We run soft-robotics demonstrations and workshops for universities and museums, and build and repair the equipment ourselves. We need a self-healing soft pneumatic set: a four-finger gripper, and a hand with four fingers and a thumb. Visitors handle both and put their own fingers in the grip, so whatever touches them must be soft, and both must let go when the air is vented. Fingers get cut on purpose during the show. Our staff must be able to heal the cut and use the same finger again.

Both devices stand on ordinary laboratory stands, indoors. Our air controller serves one device at a time. This is a mid-priced product: we accept bench work, but ten sets a year must carry any tooling.

| Need | Target or limit |
|---|---|
| Volume | 10 sets a year |
| Gripper payload | 90 g, round object 50 mm across, held by friction |
| Load on any finger, held level | 22.5 g at the tip |
| Gripper open, between opposite tips | at least 70 mm |
| Gripper closed, empty | tips meet |
| Finger reach below the gripper's body | at least 70 mm |
| Gripper body diameter | at most 90 mm |
| Hand, fingers straight | at most 260 mm long, 90 mm wide |
| Mass of both devices | at most 600 g |
| Air supply | five channels, 4 x 2.5 mm hose, 2.5 bar at most; no finger may burst at that pressure |
| Gripper mount | boss head for an 8 mm rod, with 30 mm of rod clear of hoses |
| Hand mount | stand clamp that opens to 65 mm |
| Healing a cut | within 1 hour, at 90 °C or less |
| Changing a gripper finger | hand tools, other fingers left in place |

## Design

**What a finger has to do**

The finger decides everything else, and nine built from the same few pieces are cheaper to make and repair than two kinds. Shared by four, 90 g is 22.5 g a finger. The hardest static case is a level finger. Its load hangs 82.5 mm from the first bending point, and about 11 g of its own weight acts at 44 mm: 0.221 N x 82.5 + 0.11 N x 44 = 23 N mm. The drive must beat that at the root.

Healing sets the material. I choose a Diels-Alder rubber with a modulus of about 6 MPa. Its cross-links open when warm and close again, so cut faces grow together in 40 minutes at 80 °C. A tendon finger with a motor would pull harder, but a cut cord doesn't heal, and it puts hard parts in the grip.

**One long chamber, or many cells**

A single chamber along the finger is the simplest air drive. With a 12.2 mm wide roof, 0.9 mm thick, 2.5 bar blows the roof toward a half circle, where the stress is 0.25 x 6.1 / 0.9 = 1.7 MPa. I take the rubber to break near 1.5 MPa, so that loses.

Instead I stand a row of cells on a 3 mm base strip. Each is 10.4 mm long, 14 wide and 9.5 high, at 11 mm pitch. Their facing walls swell across a 0.6 mm slot, push each other apart and curl the finger toward the strip. A 2 mm rib across each cell ties sides and crown together. The roof now spans 3.1 mm, and the same sum gives 0.43 MPa. Air passes the rib through an arch 5 mm wide and 5 high.

At 2 bar the load on a broad wall is 0.2 x 14 x 9.5 = 26.6 N. I count on a fifth of it for gripping, since the rest goes into stretching rubber: 5.5 N at a 6.25 mm arm is 34 N mm a slot, against the 23 needed. There is no motor, reducer or bearing; the strip is the hinge and the return spring.

Nine cells make a long finger, eight of them free. The thumb has six. With eight cells the gripper would reach only 67 mm below its body, under the 70 asked.

**Making a finger at ten sets a year**

That is 780 cells, enough for small bench moulds and far too few for injection tools. Cells are pressed between two plates, the tip cells in a cavity of their own. A strip in one piece would need a 1.4 mm core pin about 100 mm long, and a second mould for the thumb. So I lay the strip up from a root, one link for each slot and a tip cut from sheet. Links run unbroken under the slots, where the bending is; their seams lie under the cells. Pegs and low plinths line up roots, links and cells; the tip is laid against the last link. One heat at 80 °C fuses all seams.

**Holding fingers that must go in the oven**

Printed PLA softens well below 80 °C, so fingers must come out, which rules out gluing them in. Each root thickens from 3 to 6 mm over its last 11 mm. It sits in a pocket with a matching step and is squeezed by 0.3 mm: 0.3/6 x 6 MPa x 140 mm² is 42 N, and since friction keeps the pressed faces from spreading I count on about 65 N. The thick end also gives the 3 mm air tube somewhere to go. The tube is cemented in, 10 mm deep.

**Opening wide from a small hub**

Parallel fingers that open to 70 mm need their faces 35 mm from the axis. With a clamp face 19.5 mm further out, the hub grows to 109 mm. I splay the roots by 14° instead, from 13.5 mm off the axis. Opposite tips then stand 82 mm apart, and the hub is 79 mm across its rounded rim.

The hub is printed in PETG, because the clamp screws load it permanently. Four PLA clamps each take two M3 x 12 screws into captive nuts. The rod is 8 mm stainless 304 with an M5 stud. Its washer pulls up against the rod's own shoulder, so the nut's preload of about 1.5 N m / (0.2 x 5 mm) = 1,500 N stays in steel. Two flats key it in the hub against turning.

**The hand**

Four fingers at 18 mm pitch leave 4 mm between cells for swelling, and fit a palm 80 mm wide. The thumb stands on a wedge, leaning out by 25°, and curls toward the index. In aluminium the palm's slab alone, about 140 cm³, would weigh some 380 g before pocketing. I print it in PLA with a sparse filling, standing on its wrist so that seats and channels are upright walls. Two PLA covers press the roots and close the tube channels.

**Air lines**

Every finger has its own line: a 3 x 1.5 polyurethane tube, a crimped barb, a brass M5 coupling with an O-ring in each port, and a barb for the 4 x 2.5 hose. At 2.2 bar the air pushes the tube out with 0.22 x 7.5 mm² = 1.7 N, spread over 94 mm² of cement. On the gripper four hoses run up the rod to a cable tie, then lean away from it, all on one side. In the hand five couplings lie in the wrist, with their barbs in an open bay. Neither device holds a valve or a wire. The controller gives 0.8 bar to a free finger and 2 bar on an object, with relief set at 2.2.

**Assembly and service**

Fingers are fused, fitted with their lines and tested under water first. The rod goes into the hub, then washer and nut from below. Nuts slide into their traps, a finger goes in from the side, and its clamp follows. In the hand the thumb goes first, coupling foremost and tilted by 50°, through a window in the wedge. It swings home and gets its cover. The four fingers and the back cover follow.

**Check against the brief**

- Payload of 90 g: to be tested. The even sum gives 34 / 88 = 0.39 N at the extreme tip, which needs a friction of 0.57. On a 50 mm cylinder I estimate 0.65 N, because contact is nearer the root and the root slots stay straighter; then 0.34 is enough. Wet or greasy objects may slip.
- Level finger, 22.5 g: met by calculation when it curls upward, 34 N mm against 23; lying on its side, to be tested.
- Opening: met, 82 mm.
- Tips meeting: neighbouring tips touch at about 40° of bend, and opposite ones then still stand about 14 mm apart. I expect about 70° at 0.8 bar; to be tested. Whether touching neighbours are enough has still to be asked of the buyer; if not, the tips must be made narrower.
- Reach: met, 77 mm straight and about 75 closed.
- Body diameter: met, 79 mm, and 85 with the foam, against 90.
- Hand: met, 231 x 80 mm.
- Mass: 410 to 470 g estimated as drawn, and some 20 g more with the foam, within 600; to be weighed.
- Burst at 2.5 bar: to be tested. The tip cell's outer wall has no neighbour to lean on. At 1.1 mm, like the other broad walls, I estimate that it would burst at 2.9 bar, and beside visitors' hands 2.9 / 2.5 = 1.16 is too thin a margin. A finger should burst no lower than 1.5 x 2.5 = 3.75 bar. So this wall is 1.6 mm thick, the extra lying inside the cell; as its strength grows at least in step with its thickness, I expect 2.9 x 1.6 / 1.1 = 4.2 bar. Whether another wall or a seam gives way sooner, only the bench can tell: a finger of the first batch must hold 3.75 bar behind a screen, and isn't used afterwards. Every finger, new or healed, must pass 2.6 bar from a bench pump behind a screen before visitors get it; in both tests its root is clamped as in use, since the clamp backs the root cell's thin rear wall.
- Gripper mount: met, the top 30 mm of rod are clear of hoses. Above the tie the hoses leave the rod only gradually, and stand 16 mm off it at 115 mm above the hub. A rod that ended there would take a boss head only from the side without hoses, so it runs on to 145 mm, for 12 g more.
- Hand mount: met, the wrist is 56 mm wide.
- Air: met, with five lines at most and the specified hose.
- Healing: to be tested. The 40 minutes at 80 °C leave 20 of the hour for warming up and for cooling, in which the cross-links must close again; the whole cycle has to be timed on the first batch.
- Soft to the touch: missed in part. The moving fingers are rubber throughout, but hub and palm are hard, though they stand still. Before release both need a removable cover of 3 mm foam, the gripper's also round its brass couplings, the hand's leaving the wrist bare where the stand clamp grips; that leaves a width of 86 mm and a reach of about 72 mm with the gripper closed. How the covers are cut round the curling fingers, and how they fasten and come off, has still to be worked out; the model doesn't have them yet.
- Letting go when vented: the strip springs back by itself; to be tested.
- Gripper finger change: met, two screws and one hose once the foam cover is off.
- Volume: met with bench moulds and printing, as ten sets take 1,560 moulded pieces, 30 a week. Cost: not costed; moulds, bench hours and bought parts must be priced over ten sets a year before release.

Some weak spots remain. The ribs and the 1.1 mm broad walls that hold 2 bar also make the finger stiff, hence 0.8 bar just to curl it freely. Nothing stops a finger that loses its object at 2 bar; it may curl on to about 170°, so the 2.6 bar test must leave the finger free to do so. At 0.8 bar index and thumb stay about 10 mm apart, so small things need more pressure. A finger of the hand costs nine screws to change, and the thumb thirteen. They form their threads in PLA, which wears with every healing; repeated changes have to be tried, and brass inserts with machine screws fitted if the threads strip. The back cover spans 74 mm between its screws, and four roots push it with about 260 N. It can bow by as much as the squeeze itself, so the middle roots rely on their 1.5 mm step. That stays open: the cover needs a screw at mid-span or more thickness, and its bow, creep included, must be worked out against the 0.3 mm.

design.py (build123d, millimetres) builds the pieces and their assembly, and ends with product, the parts list, where each made piece names the folder of its shop programs. Its other words: bodies: what moves as one, the first standing still; joins: how the copies of a body hold; joints: a tree, each at 0 in the pose drawn; flexible: thin and springy; cables: drawn only; order: each copy with the way it comes from, and how far; show: about six seconds of the product at work; stands: false if it is held, hung or bolted down; mounted: what a wall, door or bench holds; yearly: how many are made in a year; spec: the ratings, loads, sizes and flows of such a product; drives: what moves each axis; tools: tool points with their payload.

FILE: design.py
"""Self-healing soft pneumatic set: a four-finger gripper and a five-finger hand that share one celled finger."""
import math
from itertools import accumulate

from build123d import *


# Finger: x runs to the tip, z from the gripping face to the crowns of the cells.
PITCH = 11
WIDTH = 14
DEPTH = 12.5
STRIP_T = 3
SLOT = 0.6  # between two cells: their walls close it as soon as they swell
CELL_L = PITCH - SLOT
CELL_R, CROWN_R = 2, 1.7
CELL_WALL, BROAD_WALL = 0.9, 1.1  # sides and crown, and the two walls that swell
TIP_WALL = 1.6  # the last cell's outer wall has no neighbour to lean on: 1.1 would burst at 2.9 bar, 1.6 at about 4.2
RIB_T, ARCH_W, ARCH_H = 2, 5, 5  # a rib across the cell ties its sides and crown against ballooning; the air passes its arch
CELL_DRAFT = 0.5
PEG_D, PEG_L, PEG_SPAN, PEG_TAPER = 1.4, 1.5, 8, 8  # two pegs line each length of the strip up with the next
PLINTH_H, PLINTH_LEAD = 0.6, 0.3  # locates the cell and laps its seam
PASSAGE_D, PORT_D = 1.4, 3  # the air passage along the strip and its port to each cell
TAIL_L = 16
BOSS_L, BOSS_STEP = 11, 1.5  # the root is a dovetail, thicker by one step on each face
SOCKET_D, SOCKET_L = 3.1, 8  # the tube is cemented in with a solution of the finger's own polymer
BEAD_D, BEAD_L, BEAD_TAPER = 5.6, 2, 15  # the collar round the tube's foot
SEAT_PLAY = 0.2  # a side
SEAT_RELIEF = 12  # degrees by which a seat falls away from the first slot on
SQUEEZE = 0.3  # of the root under its clamp or cover, about 65 N
LEAD_IN, EDGE = 0.5, 0.3  # chamfers
FULL_BEND, LONG_SLOTS = 70, 8  # degrees of a free long finger at 0.8 bar, and the slots that share them
GRIP_BAR, PEAK_BAR = 2, 2.2  # against an object, and the relief valve's setting
GRIP_SHARE, PEAK_SHARE = 0.205, 0.225  # of a broad wall's load that is left to grip with at these pressures, bent round a 50 mm object
SLOT_SPEED = 20  # degrees a second
PAYLOAD_KG = 0.09  # the gripper's, shared by four fingers; a finger of the hand is rated alike

# Air lines
TUBE_D, TUBE_BORE = 3, 1.5
TUBE_RISE, TUBE_BEND, TUBE_BEND_R, TUBE_END = 5, 8, 15, 7
COUPLING_D, COUPLING_L = 7, 15
STUD_D, STUD_L, STUD_PITCH = 5, 5, 0.8  # M5 port thread
RING_BORE, RING_CORD, RING_SEAT_D, RING_SEAT_L = 2, 1, 4.2, 0.8  # an O-ring on each port's floor, squeezed by a fifth when the hexagon seats
NIPPLE_AF, COLLAR_D, COLLAR_GROOVE = 6, 5, 1
TUBE_HEX_L, TUBE_COLLAR_L, HOSE_HEX_L, HOSE_COLLAR_L = 2.5, 6.5, 5, 9
TUBE_BARB_L, TUBE_STEM_D, TUBE_BARB_D, TUBE_BARB_BORE = 6, 1.8, 2.3, 1
HOSE_BARB_L, HOSE_STEM_D, HOSE_BARB_D, HOSE_BARB_BORE = 6, 2.7, 3.2, 1.6
BARB_CONE_L, BARB_LEAD = 2, 0.2  # a barb's cone, whose tip is so much thinner than the bore that it enters
FERRULE_D, FERRULE_BORE, FERRULE_L = 3.4, 2.9, 4  # as crimped behind the barb's crest
HOSE_D, HOSE_BORE = 4, 2.5  # standard 4 x 2.5 air hose, on all nine nipples
SLEEVE_D, SLEEVE_L = 5.5, 15
SLEEVE_BORE = 3.8  # stretched over the hose's end, which it holds on the barb and keeps from kinking
TIE_Z, TIE_W, TIE_T, TIE_HEAD = 76, 2.5, 1, 4
HOSE_AWAY, HOSE_AWAY_Z = 16, 115  # above the tie the hoses lean off the rod; from this height on it is free for the stand's boss head

# Gripper: z = 0 on the hub's top.
HUB_TOP_D, HUB_D, HUB_FOOT_D = 70, 80, 24
HUB_RIM_H, HUB_H, HUB_RIM_R = 22, 34, 2.5
ROOT_R = 13.5  # from the axis to a finger's gripping face, on the hub's top
SPLAY = 14
CLAMP_FACE, CLAMP_T, CLAMP_W, CLAMP_END, CLAMP_R = 19.5, 3, 26, 17.5, 2.5
TONGUE_W = 13.5
TONGUE_END = TAIL_L  # the root cell swells against it
SCREW_X, SCREW_SPAN, SCREW_L = 10, 20, 12
NUT_WALL, NUT_PLAY = 4, 0.3  # between the clamp's seat and its nuts
ROD_D, ROD_CHAMFER = 8, 0.8
ROD_FREE, ROD_PLAY = 145, 0.2  # above the hub, the top 30 clear of hoses, and its push fit in it
ROD_AF, FLAT_L = 6, 16  # two flats at each end: the lower key it in the hub, the upper take a spanner and the stand's screw
ROD_THREAD, ROD_PITCH, ROD_STUD_L = 5, 0.8, 10  # M5; 1.5 N m draws the washer against the rod's own shoulder, so the print bears no preload
RELIEF_D, RELIEF_L = 3.8, 1.5
WELL_D, WELL_H = 17, 12  # for the rod's nut and its socket spanner

# Hand: x = 0 on the palm's back, y = 0 on its thumb edge, z = 0 on its top.
PALM_W, PALM_T = 80, 17
PALM_L, WRIST_T = 143, 13
HEEL_Z, WRIST_Z = -47, -76
WRIST_W = 56
FINGER_GAP, FINGER_X, FINGER_Z = 18, 8.5, -10.5  # pitch of the row, its gripping face, and where its root cells begin
THUMB_X, THUMB_Z, THUMB_LEAN = 42.5, -18, 25
THUMB_W, THUMB_FLARE = 26, 50  # width of the wedge's face, and the slope of its far flank
THUMB_FACE, THUMB_SUNK = 6.5, 9.5  # the thumb's root, below its cover's seat and below the wedge's corner
BACK_T, THUMB_COVER_T, THUMB_COVER_L, COVER_R = 5, 4, 68, 2
SCREW_EDGE = 3
KNUCKLE_SCREW, HEEL_SCREW = -6, -44
THUMB_SIDE_SCREWS, FAR_SIDE_SCREWS = (-110, -137), (-107, -122, -137)  # in the wrist
THUMB_SCREWS = (7, 58)
LABEL_D, LABEL_T, LABEL_Z = 30, 0.1, -42
CHANNEL_W, CHANNEL_R = 4, 15
THUMB_WAY_W, THUMB_WAY_END, THUMB_WAY_LIP = 7.6, 56, 2  # the window in the wedge, which the thumb's coupling passes
THUMB_PIVOT, THUMB_SWING, THUMB_WAY_BACK = -70, 50, -83  # the thumb goes in tilted, and swings home about this height; the window's foot
TUBE_STRAIGHT, CHANNEL_TO = 7, -66  # the channels draw in to the wrist from this far behind a root, to this height
PORT_GAP, PORT_DEEP = 8.5, 16  # the five couplings in the wrist
BAY_W, BAY_L = 42, 7  # where the supply hoses are pushed on

# Fasteners
M3, M3_CLEAR = 3, 3.4  # ISO 273 medium
M3_HEAD_D, M3_HEAD_H, M3_KEY = 5.7, 1.65, 2  # ISO 7380
M3_NUT_AF, M3_NUT_T = 5.5, 2.4  # ISO 4032
M5_CLEAR, M5_WASHER_D, M5_WASHER_T = 5.3, 10, 1  # ISO 273 fine, ISO 7089
M5_NUT_AF, M5_NUT_T, M5_NUT_COLLAR = 8, 4.7, 1.5  # ISO 7040
TAPPING_D, TAPPING_L, TAPPING_TIP, PAN_D, PAN_H, CROSS_W = 2.5, 12, 1, 4.8, 2, 0.6  # thread-forming pan head for plastics
TAPPING_CLEAR, TAPPING_PILOT, PILOT_L = 2.8, 2, 9.5

HUB_AT, HUB_TURN = Pos(0, 0, 157), -56
HAND_X, HAND_Y, HAND_TURN = -163.5, -238, Rot(-9, 5.5, 30)
GRIPPER_BENDS = {"front right": (1, 1, 1, 2, 2, 2, 2, 2), "rear right": (1, 1, 1, 1, 2, 2, 2, 2),
                 "rear left": (0, 0, 0, 0, 0, 1, 1, 1), "front left": (1, 1, 1, 2, 2, 2, 2, 2)}
HAND_BENDS = {"index": (4, 2, 2, 2, 2, 3, 3, 3), "middle": (6, 4, 6, 7, 7, 7, 5, 3),
              "ring": (7, 6, 5, 5, 5, 5, 4, 4), "little": (8, 7, 5, 5, 4, 4, 4, 3)}
THUMB_BENDS = (0, 1, 2, 4, 5)
GRIP_BEND = 4.8  # the gripper's four tips all but meet
TUBE_SPINS = (35, 16, 324, 80)  # which way each inlet tube leans
HOSE_ANGLES = (-15, 30, 75, -60)  # round the rod, from +x

LOW = (Align.CENTER, Align.CENTER, Align.MIN)
HIGH = (Align.CENTER, Align.CENTER, Align.MAX)
SEAT_W = WIDTH + 2 * SEAT_PLAY
SEAM_X = PITCH / 2
TIP_L = CELL_L / 2
ROD_SEAT = HUB_H - WELL_H
PRESS_Z = STRIP_T + BOSS_STEP - SQUEEZE
BOSS_END = BOSS_L - TAIL_L
SLOT_BEND = FULL_BEND / LONG_SLOTS
GRIPPER_AT = HUB_AT * Rot(0, 0, HUB_TURN)
HAND_AT = Pos(HAND_X, HAND_Y, -(HAND_TURN * Pos(WRIST_T, WRIST_W, -PALM_L)).position.Z) * HAND_TURN
QUARTERS = [Rot(0, 0, 90 * k) for k in range(4)]
POCKET = Pos(ROOT_R, 0, 0) * Rot(0, 90 - SPLAY, 0)
POCKETS = [q * POCKET for q in QUARTERS]
GRIPPER_ROOTS = [p * Pos(TAIL_L, 0, 0) for p in POCKETS]
CLAMP_SCREWS = [p * Pos(SCREW_X, side * SCREW_SPAN / 2, CLAMP_FACE) for p in POCKETS for side in (-1, 1)]
NUT_DEPTH = CLAMP_T + NUT_WALL + M3_NUT_T
FINGER_YS = [PALM_W / 2 + (k - 1.5) * FINGER_GAP for k in range(4)]
FINGER_ROOTS = [Pos(FINGER_X, y, FINGER_Z) * Rot(0, -90, 0) for y in FINGER_YS]
THUMB_SEAT = Pos(THUMB_X, THUMB_W / 2, THUMB_Z) * Rot(0, 0, 180) * Rot(0, -90 - THUMB_LEAN, 0)
THUMB_ROOT = THUMB_SEAT * Pos(-THUMB_SUNK, 0, -THUMB_FACE)
WEDGE_Z = THUMB_Z - (THUMB_X - WRIST_T) / math.tan(math.radians(THUMB_LEAN))
LINE_X = FINGER_X - STRIP_T / 2
CHANNEL_DEEP = LINE_X + CHANNEL_W / 2
PORT_YS = [WRIST_W / 2 + (k - 2) * PORT_GAP for k in range(5)]
COUPLING_Z = PORT_DEEP + COUPLING_L - PALM_L
WRIST_PORTS = [Pos(LINE_X, y, COUPLING_Z) * Rot(180, 0, 0) for y in PORT_YS]
TUBE_KNEE = Pos(0, 0, SOCKET_L + TUBE_RISE) * Rot(0, TUBE_BEND, 0)
TUBE_MOUTH = TUBE_KNEE * Pos(0, 0, TUBE_END)
HOSE_PLACES = [Rot(0, 0, a) * Pos((ROD_D + HOSE_D + SEAT_PLAY) / 2, 0, 0) for a in HOSE_ANGLES]
PALM_OUTLINE = [(0, 0), (0, -PALM_L), (WRIST_W, -PALM_L), (WRIST_W, WRIST_Z), (PALM_W, HEEL_Z), (PALM_W, 0)]
BACK_SCREWS = [Pos(-BACK_T, y, z) * Rot(0, -90, 0) for y, zs in (
    (SCREW_EDGE, (KNUCKLE_SCREW, HEEL_SCREW, *THUMB_SIDE_SCREWS)),
    (PALM_W - SCREW_EDGE, (KNUCKLE_SCREW, HEEL_SCREW)),
    (WRIST_W - SCREW_EDGE, FAR_SIDE_SCREWS)) for z in zs]
THUMB_COVER_SCREWS = [Pos(-x, side * (THUMB_W / 2 - SCREW_EDGE), THUMB_COVER_T) for x in THUMB_SCREWS for side in (-1, 1)]


def cell_mouth(outer_wall=BROAD_WALL):
    """The openings on both sides of a cell's rib, which the strip's plinths fill."""
    with BuildSketch(mode=Mode.PRIVATE) as mouth:
        for side, wall in ((-1, BROAD_WALL), (1, outer_wall)):
            length = (CELL_L - RIB_T) / 2 - wall
            with Locations((side * (RIB_T + length) / 2, 0)):
                RectangleRounded(length, WIDTH - 2 * CELL_WALL, CELL_R - CELL_WALL)
    return mouth.sketch


def make_cell(outer_wall=BROAD_WALL):
    """One air cell, open toward the strip. Its two broad walls swell against the neighbours."""
    mouth = cell_mouth(outer_wall)
    with BuildPart() as cell:
        with BuildSketch():
            RectangleRounded(CELL_L, WIDTH, CELL_R)
        extrude(amount=DEPTH - STRIP_T, taper=CELL_DRAFT)
        fillet(cell.edges().group_by(Axis.Z)[-1], CROWN_R)
        with BuildPart(mode=Mode.SUBTRACT) as chamber:
            extrude(mouth, amount=DEPTH - STRIP_T - CELL_WALL, taper=CELL_DRAFT)
            fillet(chamber.edges().group_by(Axis.Z)[-1], CROWN_R - CELL_WALL)
        with BuildSketch(Plane.YZ):
            SlotOverall(2 * ARCH_H, ARCH_W, rotation=90)
        extrude(amount=RIB_T, both=True, mode=Mode.SUBTRACT)
    return cell.part


def make_tip_cell():
    """The last cell of a finger. Its outer wall is thicker, inward; the plain strip tip under it has no plinth in the way."""
    return make_cell(TIP_WALL)


def pegs():
    with BuildPart() as pair:
        with BuildSketch(Plane.YZ):
            with Locations((-PEG_SPAN / 2, STRIP_T / 2), (PEG_SPAN / 2, STRIP_T / 2)):
                Circle(PEG_D / 2)
        extrude(amount=-PEG_L, taper=PEG_TAPER)
    return pair.part


def strip(start, seams):
    """A length from start to the next cell's middle, with a plinth and half a port at each seam. x = 0 in the slot."""
    pair, mouth = pegs(), cell_mouth()
    with BuildPart() as base:
        with BuildSketch(Plane.XY.offset(STRIP_T)):
            with Locations(*[(x, 0) for x in seams]):
                add(mouth)
        extrude(amount=PLINTH_H)
        chamfer(base.edges().group_by(Axis.Z)[-1], PLINTH_LEAD)
        with Locations((start, 0, 0)):
            Box(SEAM_X - start, WIDTH, DEPTH, align=(Align.MIN, Align.CENTER, Align.MIN), mode=Mode.INTERSECT)
            Box(SEAM_X - start, WIDTH, STRIP_T, align=(Align.MIN, Align.CENTER, Align.MIN))
        with BuildSketch(Plane.YZ.offset(start)):
            with Locations((0, STRIP_T / 2)):
                Circle(PASSAGE_D / 2)
        extrude(amount=SEAM_X - start, mode=Mode.SUBTRACT)
        with Locations(*[(x, 0, STRIP_T + PLINTH_H) for x in seams]):
            Hole(PORT_D / 2, PLINTH_H + STRIP_T / 2)
        with Locations((SEAM_X, 0, 0)):
            add(pair, mode=Mode.SUBTRACT)
    return base.part


def make_strip_root():
    band, end = strip(-TAIL_L, [SEAM_X]), Plane((-TAIL_L, 0, STRIP_T / 2), z_dir=(-1, 0, 0))
    with BuildPart() as root:
        add(band)
        with BuildSketch(Plane.XZ) as step:
            Polygon((-TAIL_L, STRIP_T), (BOSS_END + BOSS_STEP, STRIP_T), (BOSS_END, STRIP_T + BOSS_STEP), (-TAIL_L, STRIP_T + BOSS_STEP), align=None)
            mirror(step.sketch_local, Plane.XZ.offset(-STRIP_T / 2))
        extrude(amount=WIDTH / 2, both=True)
        with BuildSketch(end):
            Circle(BEAD_D / 2)
        extrude(amount=BEAD_L, taper=BEAD_TAPER)
        with Locations(end.offset(BEAD_L)):
            CounterSinkHole(SOCKET_D / 2, SOCKET_D / 2 + EDGE, BEAD_L + SOCKET_L, 90)
    return root.part


def make_strip_link():
    band, pair = strip(-SEAM_X, [-SEAM_X, SEAM_X]), pegs()
    with BuildPart() as link:
        add(band)
        with Locations((-SEAM_X, 0, 0)):
            add(pair)
    return link.part


def make_strip_tip():
    """Cut from cast sheet. It floors the last cell's outer half and shuts the passage; x = 0 at its seam."""
    with BuildPart() as tip:
        with BuildSketch() as outline:
            Rectangle(TIP_L, WIDTH, align=(Align.MIN, Align.CENTER))
            fillet(outline.vertices().group_by(Axis.X)[-1], CELL_R)
        extrude(amount=STRIP_T)
    return tip.part


def root_seat(start):
    """The room for a finger's root, from start on, with the dovetail's ramp in its floor"""
    with BuildPart() as seat:
        with BuildSketch(Plane.XZ):
            Polygon((start, -BOSS_STEP), (BOSS_END, -BOSS_STEP), (BOSS_END + BOSS_STEP, 0), (PITCH, 0),
                    (3 * PITCH, -2 * PITCH * math.tan(math.radians(SEAT_RELIEF))), (3 * PITCH, HUB_D / 2), (start, HUB_D / 2), align=None)
        extrude(amount=SEAT_W / 2, both=True)
        with Locations((-TAIL_L, 0, -BOSS_STEP)):
            Box(BEAD_L + 2 * SEAT_PLAY, BEAD_D + 2 * SEAT_PLAY, BOSS_STEP + HUB_D / 2, align=(Align.MAX, Align.CENTER, Align.MIN))
    return seat.part


# The gripper
def make_hub():
    seat, bore = root_seat(-TAIL_L - PITCH), (ROD_D + ROD_PLAY) / 2
    with BuildPart() as hub:
        with BuildSketch(Plane.XZ) as profile:
            Polygon((0, 0), (0, -HUB_H), (HUB_FOOT_D / 2, -HUB_H), (HUB_D / 2, -HUB_RIM_H), (HUB_TOP_D / 2, 0), align=None)
            fillet(profile.vertices().sort_by(Axis.X)[-1], HUB_RIM_R)
        revolve(axis=Axis.Z)
        # Four finger pockets, each with a recess for its clamp
        with Locations(*GRIPPER_ROOTS):
            add(seat, mode=Mode.SUBTRACT)
        with BuildSketch(*[Plane(p).offset(CLAMP_FACE - CLAMP_T) for p in POCKETS]):
            RectangleRounded(2 * (CLAMP_END + SEAT_PLAY), CLAMP_W + 2 * SEAT_PLAY, CLAMP_R + SEAT_PLAY)
        extrude(amount=DEPTH, mode=Mode.SUBTRACT)
        with Locations(*CLAMP_SCREWS):
            Cylinder(M3_CLEAR / 2, SCREW_L + 1, align=HIGH, mode=Mode.SUBTRACT)
        # Nut traps that open into the pockets
        with BuildSketch(*[Plane(p * Pos(SCREW_X, 0, CLAMP_FACE - CLAMP_T - NUT_WALL)) for p in POCKETS]):
            Rectangle(M3_NUT_AF + NUT_PLAY, SCREW_SPAN)
            with GridLocations(0, SCREW_SPAN, 1, 2):
                RegularPolygon((M3_NUT_AF + NUT_PLAY) / 2, 6, major_radius=False, rotation=30)
        extrude(amount=-M3_NUT_T - NUT_PLAY, mode=Mode.SUBTRACT)
        # The rod's seat and the well for its nut
        with BuildSketch(Plane.XZ):
            Polygon((0, 0), (0, -HUB_H), (WELL_D / 2 + LEAD_IN, -HUB_H), (WELL_D / 2, LEAD_IN - HUB_H), (WELL_D / 2, -ROD_SEAT),
                    (bore, -ROD_SEAT), (bore, -LEAD_IN), (bore + LEAD_IN, 0), align=None)
        revolve(axis=Axis.Z, mode=Mode.SUBTRACT)
        # Two keys in the seat, on which the ends of the rod's flats stop. They close in toward the foot and take up the play
        key, top = (ROD_AF + ROD_PLAY) / 2, FLAT_L - ROD_SEAT
        with BuildSketch(Plane.YZ) as keys:
            Polygon((ROD_AF / 2, -ROD_SEAT), (ROD_D, -ROD_SEAT), (ROD_D, top), (key + EDGE, top), (key, top - EDGE), align=None)
            mirror(keys.sketch_local, Plane.YZ)
        extrude(amount=bore, both=True)
    return hub.part


def make_clamp():
    """In the hub's frame: the flange follows the cone, the tongue lies flush with the top and presses the root."""
    with BuildPart() as clamp:
        with BuildSketch(Plane(POCKET).offset(PRESS_Z)):
            Rectangle(2 * TONGUE_END, TONGUE_W)
        extrude(amount=CLAMP_FACE - CLAMP_T - PRESS_Z)
        chamfer(clamp.faces().sort_by(Axis.X)[0].edges(), LEAD_IN)
        with BuildSketch(Plane(POCKET).offset(CLAMP_FACE)):
            RectangleRounded(2 * CLAMP_END, CLAMP_W, CLAMP_R)
        extrude(amount=-CLAMP_T)
        split(bisect_by=Plane.XY, keep=Keep.BOTTOM)
        with Locations(*CLAMP_SCREWS[:2]):
            Hole(M3_CLEAR / 2, CLAMP_T)
    return clamp.part


def make_rod():
    """z = 0 at the shoulder that the washer seats on."""
    top, stud = ROD_SEAT + ROD_FREE, ROD_THREAD / 2
    with BuildPart() as rod:
        with BuildSketch(Plane.XZ):
            Polygon((0, -ROD_STUD_L), (stud - ROD_CHAMFER, -ROD_STUD_L), (stud, ROD_CHAMFER - ROD_STUD_L), (stud, -RELIEF_L), (RELIEF_D / 2, -RELIEF_L),
                    (RELIEF_D / 2, 0), (ROD_D / 2 - EDGE, 0), (ROD_D / 2, EDGE), (ROD_D / 2, top - ROD_CHAMFER), (ROD_D / 2 - ROD_CHAMFER, top), (0, top), align=None)
        revolve(axis=Axis.Z)
        with Locations(*[(0, side * (ROD_AF + ROD_D) / 2, z) for side in (-1, 1) for z in (0, top - FLAT_L)]):
            Box(ROD_D, ROD_D, FLAT_L, align=LOW, mode=Mode.SUBTRACT)
    return rod.part


# The hand
def palm_line(k):
    """Corners of a tube's way from its socket to the wrist: 0 is the thumb's, 1 to 4 the fingers'"""
    root = [THUMB_ROOT, *FINGER_ROOTS][k]
    return [(root * Pos(x, 0, STRIP_T / 2)).position for x in (SOCKET_L - TAIL_L, -TAIL_L - TUBE_STRAIGHT)] + [
        Vector(LINE_X, PORT_YS[k], z) for z in (CHANNEL_TO, COUPLING_Z + TUBE_COLLAR_L)]


def on_wedge(down, deep):
    """x and z of a place down the wedge's slope and under its face."""
    at = (THUMB_SEAT * Pos(-down, 0, -deep)).position
    return at.X, at.Z


def make_palm():
    seat = root_seat(-TAIL_L - SEAT_PLAY)
    slope = Plane(THUMB_SEAT * Pos(0, -THUMB_W / 2, 0) * Rot(90 - THUMB_FLARE, 0, 0))
    with BuildPart() as palm:
        # Ball of the thumb
        with BuildSketch(Plane.XZ):
            Polygon((0, 0), (0, WEDGE_Z), (WRIST_T, WEDGE_Z), (THUMB_X, THUMB_Z), (PALM_T, 0), align=None)
        extrude(amount=-PALM_W)
        split(bisect_by=slope, keep=Keep.BOTTOM)
        # Slab, thinning and narrowing to the wrist
        with BuildSketch(Plane.XZ):
            Polygon((0, 0), (0, -PALM_L), (WRIST_T, -PALM_L), (WRIST_T, WEDGE_Z), (PALM_T, HEEL_Z), (PALM_T, 0), align=None)
        extrude(amount=-PALM_W)
        with BuildSketch(Plane.YZ):
            Polygon(*PALM_OUTLINE, align=None)
        extrude(amount=THUMB_X, mode=Mode.INTERSECT)
        # Five root seats
        with Locations(*FINGER_ROOTS, THUMB_ROOT):
            add(seat, mode=Mode.SUBTRACT)
        # Tube channels under the back cover
        for k in range(len(PORT_YS)):
            corners = [(p.Y, p.Z) for p in palm_line(k)]
            with BuildSketch(Plane.YZ):
                with BuildLine():
                    if k:
                        FilletPolyline(*corners, radius=CHANNEL_R)
                    else:
                        Line(*corners[2:])
                    offset(amount=CHANNEL_W / 2)
                make_face()
            extrude(amount=CHANNEL_DEEP, mode=Mode.SUBTRACT)
        # The window by which the thumb's line crosses from under its cover to the back
        with BuildSketch(Plane.XZ.offset(-PORT_YS[0])):
            Polygon(on_wedge(THUMB_SUNK + BOSS_L, 0), on_wedge(THUMB_SUNK + BOSS_L, THUMB_FACE + BOSS_STEP),
                    on_wedge(THUMB_SUNK + TAIL_L + TUBE_STRAIGHT, THUMB_FACE + BOSS_STEP), (CHANNEL_W, CHANNEL_TO + LEAD_IN), (0, CHANNEL_TO + LEAD_IN),
                    (0, THUMB_WAY_BACK), on_wedge(THUMB_WAY_END, THUMB_WAY_LIP), on_wedge(THUMB_WAY_END, 0), align=None)
        extrude(amount=THUMB_WAY_W / 2, both=True, mode=Mode.SUBTRACT)
        # Cradles that hold each coupling by the ends of its two hexagons, and the bay for the supply hoses
        body, collar = (COUPLING_D + SEAT_PLAY) / 2, (COLLAR_D + SEAT_PLAY) / 2
        foot, head, neck = COUPLING_Z - COUPLING_L - HOSE_HEX_L, COUPLING_Z + TUBE_HEX_L + EDGE, COUPLING_Z + TUBE_COLLAR_L
        flank = [(collar, -PALM_L), (collar, foot), (body, foot), (body, head), (collar, head + body - collar), (collar, neck), (0, neck + collar)]
        with BuildSketch(Plane.YZ):
            with Locations(*[(y, 0) for y in PORT_YS]):
                Polygon(*flank, *[(-y, z) for y, z in flank[-2::-1]], align=None)
        extrude(amount=LINE_X + COUPLING_D / 2, mode=Mode.SUBTRACT)
        with BuildSketch(Plane.YZ):
            with Locations((WRIST_W / 2, -PALM_L)):
                RectangleRounded(BAY_W, 2 * BAY_L, 1)
        extrude(amount=WRIST_T, mode=Mode.SUBTRACT)
        # Pilot holes for the cover screws
        with Locations(*[s * Pos(0, 0, -BACK_T) for s in BACK_SCREWS], *[THUMB_SEAT * s * Pos(0, 0, -THUMB_COVER_T) for s in THUMB_COVER_SCREWS]):
            Cylinder(TAPPING_PILOT / 2, PILOT_L, align=HIGH, mode=Mode.SUBTRACT)
            Cone(TAPPING_PILOT / 2, TAPPING_PILOT / 2 + EDGE, EDGE, align=HIGH, mode=Mode.SUBTRACT)
    return palm.part


def make_back_cover():
    """In the palm's frame. Teeth stand between the root cells; pads press the roots and hold the couplings down."""
    with BuildPart() as cover:
        with BuildSketch(Plane.YZ) as outline:
            Polygon(*PALM_OUTLINE, align=None)
            fillet(outline.vertices(), COVER_R)
            with Locations(*[(y, 0) for y in FINGER_YS]):
                Rectangle(SEAT_W, -2 * FINGER_Z, mode=Mode.SUBTRACT)
        extrude(amount=-BACK_T)
        with BuildSketch(Plane.YZ):
            with Locations(*[(y, FINGER_Z - TAIL_L / 2) for y in FINGER_YS]):
                Rectangle(WIDTH, TAIL_L - 2 * LEAD_IN)
        extrude(amount=FINGER_X - PRESS_Z)
        chamfer(cover.edges(Select.LAST).group_by(Axis.X)[-1], LEAD_IN)
        with BuildSketch(Plane.YZ):
            with Locations(*[(y, COUPLING_Z - COUPLING_L / 2) for y in PORT_YS]):
                Rectangle(NIPPLE_AF, COUPLING_L - 2 * LEAD_IN)
        extrude(amount=LINE_X - COUPLING_D / 2)
        chamfer(cover.edges(Select.LAST).group_by(Axis.X)[-1], LEAD_IN)
        with Locations(*BACK_SCREWS):
            Hole(TAPPING_CLEAR / 2, BACK_T)
    return cover.part


def make_thumb_cover():
    """z = 0 on the wedge, x = 0 at the wedge's corner."""
    with BuildPart() as cover:
        with BuildSketch() as outline:
            Rectangle(THUMB_COVER_L, THUMB_W, align=(Align.MAX, Align.CENTER))
            fillet(outline.vertices(), COVER_R)
            Rectangle(2 * THUMB_SUNK, SEAT_W, mode=Mode.SUBTRACT)
        extrude(amount=THUMB_COVER_T)
        with BuildSketch():
            with Locations((-THUMB_SUNK - TAIL_L / 2, 0)):
                Rectangle(TAIL_L - 2 * LEAD_IN, WIDTH)
        extrude(amount=PRESS_Z - THUMB_FACE)
        chamfer(cover.edges().group_by(Axis.Z)[0], LEAD_IN)
        with Locations(*THUMB_COVER_SCREWS):
            Hole(TAPPING_CLEAR / 2, THUMB_COVER_T)
    return cover.part


# Bought parts
def tube(corners, radius):
    """As fitted: its mouth is stretched from its own bore to the nipple's stem."""
    with BuildPart() as hose:
        with BuildLine() as path:
            FilletPolyline(*corners, radius=radius)
        with BuildSketch(Plane(corners[0], z_dir=corners[1] - corners[0])):
            Circle(TUBE_D / 2)
            Circle(TUBE_BORE / 2, mode=Mode.SUBTRACT)
        sweep(path=path.wire())
        with Locations(Plane(corners[-1], z_dir=corners[-1] - corners[-2])):
            Cylinder(TUBE_STEM_D / 2, TUBE_BARB_L - BARB_CONE_L, align=HIGH, mode=Mode.SUBTRACT)
    return hose.part


def make_inlet_tube():
    return tube([Vector(), TUBE_KNEE.position, TUBE_MOUTH.position], TUBE_BEND_R)


def make_thumb_tube():
    return tube(palm_line(0), CHANNEL_R)


def make_index_tube():
    return tube(palm_line(1), CHANNEL_R)


def make_middle_tube():
    return tube(palm_line(2), CHANNEL_R)


def make_ring_tube():
    return tube(palm_line(3), CHANNEL_R)


def make_little_tube():
    return tube(palm_line(4), CHANNEL_R)


def make_coupling():
    with BuildPart() as coupling:
        Cylinder(COUPLING_D / 2, COUPLING_L, align=LOW)
        chamfer(coupling.edges().filter_by(GeomType.CIRCLE), EDGE)
        Hole(RING_BORE / 2)
        with Locations(Rot(180, 0, 0), Pos(0, 0, COUPLING_L)):
            CounterBoreHole(RING_SEAT_D / 2, STUD_D / 2, STUD_L, STUD_L + RING_SEAT_L)
    return coupling.part


def make_port_ring():
    with BuildPart() as ring:
        Torus((RING_BORE + RING_CORD) / 2, RING_CORD / 2)
    return ring.part


def barb(hexagon, collar, neck, length, stem, crest, tip, bore):
    """A barbed nipple: z = 0 under its hexagon, the M5 stud below it. The stud's end presses the O-ring."""
    groove, ring, end = COLLAR_D / 2 - EDGE, hexagon + COLLAR_GROOVE, collar + length
    with BuildPart() as nipple:
        with BuildSketch(Plane.XZ):
            Polygon((0, -STUD_L), (STUD_D / 2, -STUD_L), (STUD_D / 2, 0), (groove, 0), (groove, ring), (COLLAR_D / 2, ring), (neck / 2, collar),
                    (stem / 2, collar), (stem / 2, end - BARB_CONE_L), (crest / 2, end - BARB_CONE_L), (tip / 2, end), (0, end), align=None)
        revolve(axis=Axis.Z)
        with BuildSketch():
            RegularPolygon(NIPPLE_AF / 2, 6, major_radius=False)
        extrude(amount=hexagon)
        Hole(bore / 2)
    return nipple.part


def make_tube_barb():
    return barb(TUBE_HEX_L, TUBE_COLLAR_L, TUBE_D, TUBE_BARB_L, TUBE_STEM_D, TUBE_BARB_D, TUBE_BORE - BARB_LEAD, TUBE_BARB_BORE)


def make_hose_barb():
    return barb(HOSE_HEX_L, HOSE_COLLAR_L, COLLAR_D, HOSE_BARB_L, HOSE_STEM_D, HOSE_BARB_D, HOSE_BORE - BARB_LEAD, HOSE_BARB_BORE)


def make_tube_ferrule():
    with BuildPart() as ferrule:
        Cylinder(FERRULE_D / 2, FERRULE_L, align=HIGH)
        Hole(FERRULE_BORE / 2)
    return ferrule.part


def make_hose_sleeve():
    with BuildPart() as sleeve:
        Cylinder(SLEEVE_D / 2, SLEEVE_L, align=LOW)
        Hole(SLEEVE_BORE / 2)
    return sleeve.part


def make_cable_tie():
    """Drawn tight round the rod and the four hoses, with its tail cut off"""
    with BuildPart() as tie:
        with BuildSketch():
            with BuildLine():
                CenterArc((0, 0), ROD_D / 2, 0, 360)
                for at in HOSE_PLACES:
                    CenterArc(at.position, HOSE_D / 2, 0, 360)
            loop = make_hull(mode=Mode.PRIVATE)
            offset(loop, amount=TIE_T)
            with Locations((-(ROD_D + TIE_HEAD) / 2, 0)):
                Rectangle(TIE_HEAD, TIE_HEAD)
            add(loop, mode=Mode.SUBTRACT)
        extrude(amount=TIE_W)
    return tie.part


def make_label():
    """A plain film disc."""
    with BuildPart() as label:
        Cylinder(LABEL_D / 2, LABEL_T, align=LOW)
    return label.part


def make_clamp_screw():
    crown = M3_KEY / 2 / math.cos(math.radians(30))
    with BuildPart() as screw:
        with BuildSketch(Plane.XZ):
            with BuildLine():
                Polyline((crown, M3_HEAD_H), (0, M3_HEAD_H), (0, -SCREW_L), (M3 / 2 - EDGE, -SCREW_L), (M3 / 2, EDGE - SCREW_L),
                         (M3 / 2, 0), (M3_HEAD_D / 2, 0), (M3_HEAD_D / 2, EDGE))
                RadiusArc((M3_HEAD_D / 2, EDGE), (crown, M3_HEAD_H), -M3)
            make_face()
        revolve(axis=Axis.Z)
        with BuildSketch(Plane.XY.offset(M3_HEAD_H)):
            RegularPolygon(M3_KEY / 2, 6, major_radius=False)
        extrude(amount=LEAD_IN - M3_HEAD_H, mode=Mode.SUBTRACT)
    return screw.part


def make_cover_screw():
    with BuildPart() as screw:
        Cylinder(PAN_D / 2, PAN_H, align=LOW)
        fillet(screw.edges().sort_by(Axis.Z)[-1], PAN_H / 2)
        Cylinder(TAPPING_D / 2, TAPPING_L, align=HIGH)
        chamfer(screw.edges().sort_by(Axis.Z)[0], TAPPING_TIP)
        with BuildSketch(Plane.XY.offset(PAN_H)):
            Rectangle(TAPPING_D, CROSS_W)
            Rectangle(CROSS_W, TAPPING_D)
        extrude(amount=-PAN_H / 2, mode=Mode.SUBTRACT)
    return screw.part


def nut(d, flats, high, collar=0):
    with BuildPart() as hexagon:
        with BuildSketch():
            RegularPolygon(flats / 2, 6, major_radius=False, rotation=30)
        extrude(amount=high)
        if collar:
            Cylinder(flats / 2 - EDGE, high + collar, align=LOW)
        Hole(d / 2)
    return hexagon.part


def make_clamp_nut():
    return nut(M3, M3_NUT_AF, M3_NUT_T)


def make_rod_nut():
    return nut(ROD_THREAD, M5_NUT_AF, M5_NUT_T, M5_NUT_COLLAR)


def make_rod_washer():
    with BuildPart() as washer:
        Cylinder(M5_WASHER_D / 2, M5_WASHER_T, align=LOW)
        Hole(M5_CLEAR / 2)
    return washer.part


def flexed(place, bend):
    """The place of the next cell along a finger. The strip bends in the middle of each slot."""
    return place * Pos(PITCH, 0, STRIP_T) * Rot(0, bend, 0) * Pos(0, 0, -STRIP_T)


BENDS = {**GRIPPER_BENDS, "thumb": THUMB_BENDS, **HAND_BENDS}
ROOTS = [*(GRIPPER_AT * r for r in GRIPPER_ROOTS), *(HAND_AT * r for r in (THUMB_ROOT, *FINGER_ROOTS))]
FINGERS = {name: list(accumulate(BENDS[name], flexed, initial=root)) for name, root in zip(BENDS, ROOTS)}
LINKS = {name: [flexed(place, bend / 2) for place, bend in zip(places, BENDS[name])] for name, places in FINGERS.items()}
INLETS = [root * Pos(SOCKET_L - TAIL_L, 0, STRIP_T / 2) * Rot(0, -90, 0) * Rot(0, 0, spin) for root, spin in zip(ROOTS, TUBE_SPINS)]
COUPLINGS = [*(p * TUBE_MOUTH * Pos(0, 0, TUBE_COLLAR_L) for p in INLETS), *(HAND_AT * p for p in WRIST_PORTS)]
RINGS = [p * Pos(0, 0, z) for p in COUPLINGS for z in (STUD_L + RING_SEAT_L / 2, COUPLING_L - STUD_L - RING_SEAT_L / 2)]
SLEEVES = [p * Pos(0, 0, COUPLING_L + HOSE_COLLAR_L) for p in COUPLINGS[:4]]

if __name__ == "__main__":
    cell, tip_cell, strip_root, strip_link, strip_tip = make_cell(), make_tip_cell(), make_strip_root(), make_strip_link(), make_strip_tip()
    clamp, clamp_screw, clamp_nut, cover_screw = make_clamp(), make_clamp_screw(), make_clamp_nut(), make_cover_screw()
    inlet_tube, tube_barb, coupling, hose_barb, sleeve = make_inlet_tube(), make_tube_barb(), make_coupling(), make_hose_barb(), make_hose_sleeve()
    ferrule, port_ring = make_tube_ferrule(), make_port_ring()
    well = GRIPPER_AT * Pos(0, 0, -ROD_SEAT) * Rot(180, 0, 0)
    assembly = Compound(children=[
        GRIPPER_AT * make_hub(),  # Hub-1
        GRIPPER_AT * Pos(0, 0, -ROD_SEAT) * make_rod(),  # Rod-1
        well * make_rod_washer(),  # Rod washer-1
        well * Pos(0, 0, M5_WASHER_T) * make_rod_nut(),  # Rod nut-1
        *[GRIPPER_AT * q * clamp for q in QUARTERS],  # Clamp
        *[GRIPPER_AT * s * clamp_screw for s in CLAMP_SCREWS],  # Clamp screw
        *[GRIPPER_AT * s * Pos(0, 0, -NUT_DEPTH) * clamp_nut for s in CLAMP_SCREWS],  # Clamp nut
        HAND_AT * make_palm(),  # Palm-1
        HAND_AT * make_back_cover(),  # Back cover-1
        HAND_AT * THUMB_SEAT * make_thumb_cover(),  # Thumb cover-1
        *[HAND_AT * s * cover_screw for s in BACK_SCREWS],  # Cover screw
        *[HAND_AT * THUMB_SEAT * s * cover_screw for s in THUMB_COVER_SCREWS],  # Cover screw
        HAND_AT * Pos(-BACK_T, PALM_W / 2, LABEL_Z) * Rot(0, -90, 0) * make_label(),  # Label-1
        *[f[0] * strip_root for f in FINGERS.values()],  # Strip root
        *[p * strip_link for f in LINKS.values() for p in f],  # Strip link
        *[f[-1] * Pos(SEAM_X, 0, 0) * strip_tip for f in FINGERS.values()],  # Strip tip
        *[p * Pos(SEAM_X, 0, STRIP_T) * cell for f in FINGERS.values() for p in f[:-1]],  # Cell
        *[f[-1] * Pos(SEAM_X, 0, STRIP_T) * tip_cell for f in FINGERS.values()],  # Tip cell
        *[p * inlet_tube for p in INLETS],  # Inlet tube
        HAND_AT * make_thumb_tube(),  # Thumb tube-1
        HAND_AT * make_index_tube(),  # Index tube-1
        HAND_AT * make_middle_tube(),  # Middle tube-1
        HAND_AT * make_ring_tube(),  # Ring tube-1
        HAND_AT * make_little_tube(),  # Little tube-1
        *[p * Rot(180, 0, 0) * tube_barb for p in COUPLINGS],  # Tube barb
        *[p * Pos(0, 0, -TUBE_COLLAR_L) * ferrule for p in COUPLINGS],  # Tube ferrule
        *[p * coupling for p in COUPLINGS],  # Coupling
        *[p * port_ring for p in RINGS],  # Port ring
        *[p * Pos(0, 0, COUPLING_L) * hose_barb for p in COUPLINGS],  # Hose barb
        *[p * sleeve for p in SLEEVES],  # Hose sleeve
        HUB_AT * Pos(0, 0, TIE_Z) * make_cable_tie(),  # Cable tie-1
    ])


def point(place, x=0, y=0, z=0):
    return [round(v, 3) for v in (place * Pos(x, y, z)).position]


def way(place, x=0, y=0, z=0):
    return [round(v, 5) for v in (place * Pos(x, y, z)).position - place.position]


def put(copies, place, travel, **toward):
    return {"put": copies if isinstance(copies, list) else [copies], "from": way(place, **toward), "travel": travel}


# A slot's torque is the push between two broad walls, half the finger's depth above the middle of the strip, less the strip's spring.
# At 2 bar it is 43 N mm straight, 36 round a 50 mm object (rated 34) and 22 at full bend; a level finger with its load asks 23, straight.
# Each tip presses a 50 mm cylinder with 0.65 N, so four hold 90 g down to a friction of 0.35.
def slot_torque(bar, share):
    return round(share * bar / 10 * WIDTH * (DEPTH - STRIP_T) * DEPTH / 2 / 1000, 4)


TUBES = [*(f"Inlet tube-{k}" for k in range(1, 5)), *(f"{name.title()} tube-1" for name in ("thumb", *HAND_BENDS))]
bodies, joins, joints, drives, tools, flows, groups = {"frame": []}, [], [], [], [], [], []
cells = links = 0
for n, (name, places) in enumerate(FINGERS.items(), 1):
    strips = [f"Strip root-{n}", *(f"Strip link-{links + k}" for k in range(1, len(places))), f"Strip tip-{n}"]
    caps = [*(f"Cell-{cells + k}" for k in range(1, len(places))), f"Tip cell-{n}"]
    links, cells = links + len(places) - 1, cells + len(places) - 1
    slots = [f"{name} {k}" for k in range(1, len(places))]
    # The finger is laid up cold on its pegs and plinths, with a PTFE shim in each slot and a weight on the crowns. One heat in the oven
    # at 80 C fuses all its seams at once, as strong as the wall: no tool touches a seam, and nothing melts into the passage.
    joins += [[cap, base, "weld"] for k, cap in enumerate(caps) for base in strips[k:k + 2]]
    joins += [[a, b, "weld"] for a, b in zip(strips, strips[1:])]
    joins += [[TUBES[n - 1], strips[0], "glue"], [f"Tube barb-{n}", TUBES[n - 1], "press"], [f"Tube ferrule-{n}", TUBES[n - 1], "crimp"]]
    for k, (slot, bend) in enumerate(zip(slots, BENDS[name]), 1):
        bodies[slot] = [strips[k], caps[k]]
        joints.append({"name": slot, "type": "hinge", "on": slots[k - 2] if k > 1 else "frame", "moves": slot, "flexes": strips[k],
                       "at": point(places[k], z=STRIP_T), "axis": way(places[k], y=1), "range": [-bend, SLOT_BEND - bend]})
        drives.append({"joint": slot, "by": [caps[k - 1], strips[k]], "speed": SLOT_SPEED,
                       "rated": slot_torque(GRIP_BAR, GRIP_SHARE), "peak": slot_torque(PEAK_BAR, PEAK_SHARE)})
    bodies[slots[-1]].append(strips[-1])
    tools.append({"on": strips[-1], "at": point(places[-1], x=SEAM_X), "payload_kg": PAYLOAD_KG / 4})
    port = COUPLINGS[n - 1]
    flows.append({"of": "air", "bar": GRIP_BAR, "bore": TUBE_BARB_BORE, "in": point(port, z=COUPLING_L + HOSE_COLLAR_L + HOSE_BARB_L - 1),
                  "out": point(places[-1], x=SEAM_X, z=DEPTH / 2)})
    # The two nipples are tightened against each other through the coupling, with two 6 mm spanners.
    groups.append({"group": f"{name} port", "steps": [
        {"put": [f"Coupling-{n}"]}, put(f"Port ring-{2 * n - 1}", port, 10, z=-1), put(f"Tube barb-{n}", port, 10, z=-1),
        put(f"Port ring-{2 * n}", port, 10, z=1), put(f"Hose barb-{n}", port, 10, z=1)]})
    groups.append({"group": name, "steps": [
        {"put": [strips[0]]}, *(put(base, p, 5, x=1) for base, p in zip(strips[1:], [*LINKS[name], places[-1]])),
        *(put(cap, p, DEPTH, z=1) for cap, p in zip(caps, places)), put(TUBES[n - 1], places[0], SOCKET_L + BEAD_L + 2, x=-1),
        put(f"Tube ferrule-{n}", port, 10, z=1), put(f"@{name} port", port, 10, z=1)]})

order = [*groups, {"put": ["Hub-1"]}, put("Rod-1", GRIPPER_AT, 40, z=1), put("Rod washer-1", GRIPPER_AT, 20, z=-1), put("Rod nut-1", GRIPPER_AT, 20, z=-1)]
for k, (name, root) in enumerate(zip(GRIPPER_BENDS, ROOTS)):
    order += [{"put": [f"Clamp nut-{2 * k + i}"], "path": [way(root, y=-side * SCREW_SPAN / 2), way(root, z=30)]} for i, side in ((1, -1), (2, 1))]
    order += [put(f"@{name}", root, 40, z=1), put(f"Clamp-{k + 1}", root, 25, z=1), put([f"Clamp screw-{2 * k + 1}", f"Clamp screw-{2 * k + 2}"], root, 15, z=1)]
order += [*(put(f"Hose sleeve-{n}", p, 10, z=1) for n, p in enumerate(SLEEVES, 1)), {"put": ["Cable tie-1"], "in_place": "tied"}]
backs = [f"Cover screw-{k + 1}" for k in range(len(BACK_SCREWS))]
# The thumb goes in complete and leak-tested: coupling first, straight through the window, then one swing seats root and coupling together.
swing = {"turn": {"at": point(HAND_AT, x=LINE_X, z=THUMB_PIVOT), "axis": way(HAND_AT, y=1), "angle": THUMB_SWING}}
hand = [{"put": ["Palm-1"]}, put("@thumb", HAND_AT * Rot(0, THUMB_SWING, 0), 110, z=1) | swing, put("Thumb cover-1", HAND_AT * THUMB_SEAT, 20, z=1),
        put([f"Cover screw-{len(backs) + k + 1}" for k in range(len(THUMB_COVER_SCREWS))], HAND_AT * THUMB_SEAT, 15, z=1),
        *(put(f"@{name}", HAND_AT, 25, x=-1) for name in HAND_BENDS),
        put("Back cover-1", HAND_AT, 20, x=-1), put(backs, HAND_AT, 15, x=-1), put("Label-1", HAND_AT, 5, x=-1)]
order += [{"group": "hand", "steps": hand}, {"put": ["@hand"], "from": [-1, 0, 0], "travel": 50}]


def curl(names, bend):
    """One pressure bends every slot of a finger alike: bend degrees each, from straight."""
    return {f"{name} {k}": bend - drawn for name in names for k, drawn in enumerate(BENDS[name], 1)}


def made(folder, material, finish):
    return {"folder": folder, "material": material, "finish": finish}


def stud(top=0, male=True):
    return [{"male": male, "d": STUD_D, "pitch": STUD_PITCH, "from": [0, 0, top], "to": [0, 0, top - STUD_L]}]


AMBER = "#d98a0b rubber"
HEALING = "rubber"
CLEAR_TUBE = {"bought": "polyurethane air tube 3 x 1.5", "material": "TPU", "finish": "clear", "tube": TUBE_D}
product = {
    "name": "Self-healing soft pneumatic gripper and hand",
    "yearly": 10,
    "pieces": {
        "Cell": made("cell", HEALING, AMBER),
        "Tip cell": made("tip_cell", HEALING, AMBER),
        "Strip root": made("strip_root", HEALING, AMBER),
        "Strip link": made("strip_link", HEALING, AMBER),
        "Strip tip": made("strip_tip", HEALING, AMBER),
        "Hub": made("hub", "PETG", "#17602a plastic"),
        "Clamp": made("clamp", "PLA", "black plastic"),
        "Rod": made("rod", "stainless steel 304", "stainless steel") | {"threads": [
            {"male": True, "d": ROD_THREAD, "pitch": ROD_PITCH, "from": [0, 0, -ROD_STUD_L], "to": [0, 0, -RELIEF_L]}]},
        "Palm": made("palm", "PLA", "#1456c0 plastic"),
        "Back cover": made("back_cover", "PLA", "black plastic"),
        "Thumb cover": made("thumb_cover", "PLA", "black plastic"),
        "Rod washer": {"bought": "ISO7089 M5"},
        "Rod nut": {"bought": "ISO7040 M5"},
        "Clamp screw": {"bought": "ISO7380 M3x12", "finish": "stainless steel"},
        "Clamp nut": {"bought": "ISO4032 M3"},
        "Cover screw": {"bought": "TAPPING 2.5x12"},
        "Label": {"bought": "self-adhesive round label 30", "material": "PET", "finish": "white plastic"},
        **{name.rpartition("-")[0]: CLEAR_TUBE for name in TUBES},
        "Tube barb": {"bought": "hexagon barbed nipple M5 for 1.5 bore", "material": "PA6", "finish": "white plastic", "threads": stud()},
        "Tube ferrule": {"bought": "crimp ferrule for 3 mm tube", "material": "brass C260", "finish": "brass"},
        "Coupling": {"bought": "flat-bottom socket union M5-M5", "material": "brass C360", "finish": "brass",
                     "threads": stud(STUD_L, False) + stud(COUPLING_L, False)},
        "Port ring": {"bought": "ORING 2x1", "material": "rubber NBR"},
        "Hose barb": {"bought": "hexagon barbed nipple M5 for 2.5 bore", "material": "PA6", "finish": "white plastic", "threads": stud()},
        "Cable tie": {"bought": "cable tie 2.5 x 100", "material": "PA6", "finish": "black plastic", "flexible": True},
        "Hose sleeve": {"bought": "rubber hose sleeve 5.5 x 3.8", "material": "rubber", "finish": "black rubber"},
    },
    "bodies": bodies,
    "joins": [*joins, ["Label-1", "Back cover-1", "glue"], ["Cable tie-1", "Rod-1", "tie"]],
    "joints": joints,
    "drives": drives,
    "tools": tools,
    # Supply: filtered air from the laboratory's controller, which stands apart and serves one device at a time: up to 0.8 bar for a free
    # finger, raised to 2 once it rests on an object, relief at 2.2. A finger that loses its object curls on to 170 degrees unharmed.
    # Each of the five channels has a fill valve, a vent valve and a pressure sensor; the stop button vents them all.
    # Neither device carries a valve, wire, board or sensor.
    # Gripper: four 4 x 2.5 hoses down the rod, each on its nipple, then through a coupling and an inlet tube to one finger.
    # Hand: five nipples for the same hose in the wrist's bay, each through a coupling and a tube in the palm to one finger.
    "cables": [{"d": HOSE_D, "finish": "#85828f plastic", "through": [
        ["frame", point(sleeve), way(sleeve, z=1)], ["frame", point(sleeve, z=SLEEVE_L), way(sleeve, z=1)],
        ["frame", point(HUB_AT * at, z=TIE_Z), [0, 0, 1]], ["frame", point(HUB_AT * at, z=TIE_Z + TIE_W), [0, 0, 1]],
        ["frame", point(HUB_AT * at, x=HOSE_AWAY, z=HOSE_AWAY_Z), way(at, x=0.6, z=0.8)]]}
        for sleeve, at in zip(SLEEVES, HOSE_PLACES)],
    "order": order,
    "show": [{"move": curl(BENDS, 0), "seconds": 0.8},
             {"move": curl(GRIPPER_BENDS, GRIP_BEND) | curl(["index", "thumb"], SLOT_BEND), "seconds": 1.4},
             *({"move": curl([name], SLOT_BEND), "seconds": 0.7} for name in ("middle", "ring", "little")),
             {"move": curl(BENDS, 0), "seconds": 1.4},
             {"move": {j["name"]: 0 for j in joints}, "seconds": 0.8}],
    "stands": False,
    "mounted": ["Rod-1", "Palm-1"],
    "spec": {"grams": 410,
             "flows": flows, "loads": [{"in": cell, "bar": PEAK_BAR} for cell in ("Cell-2", "Tip cell-1")]},
}
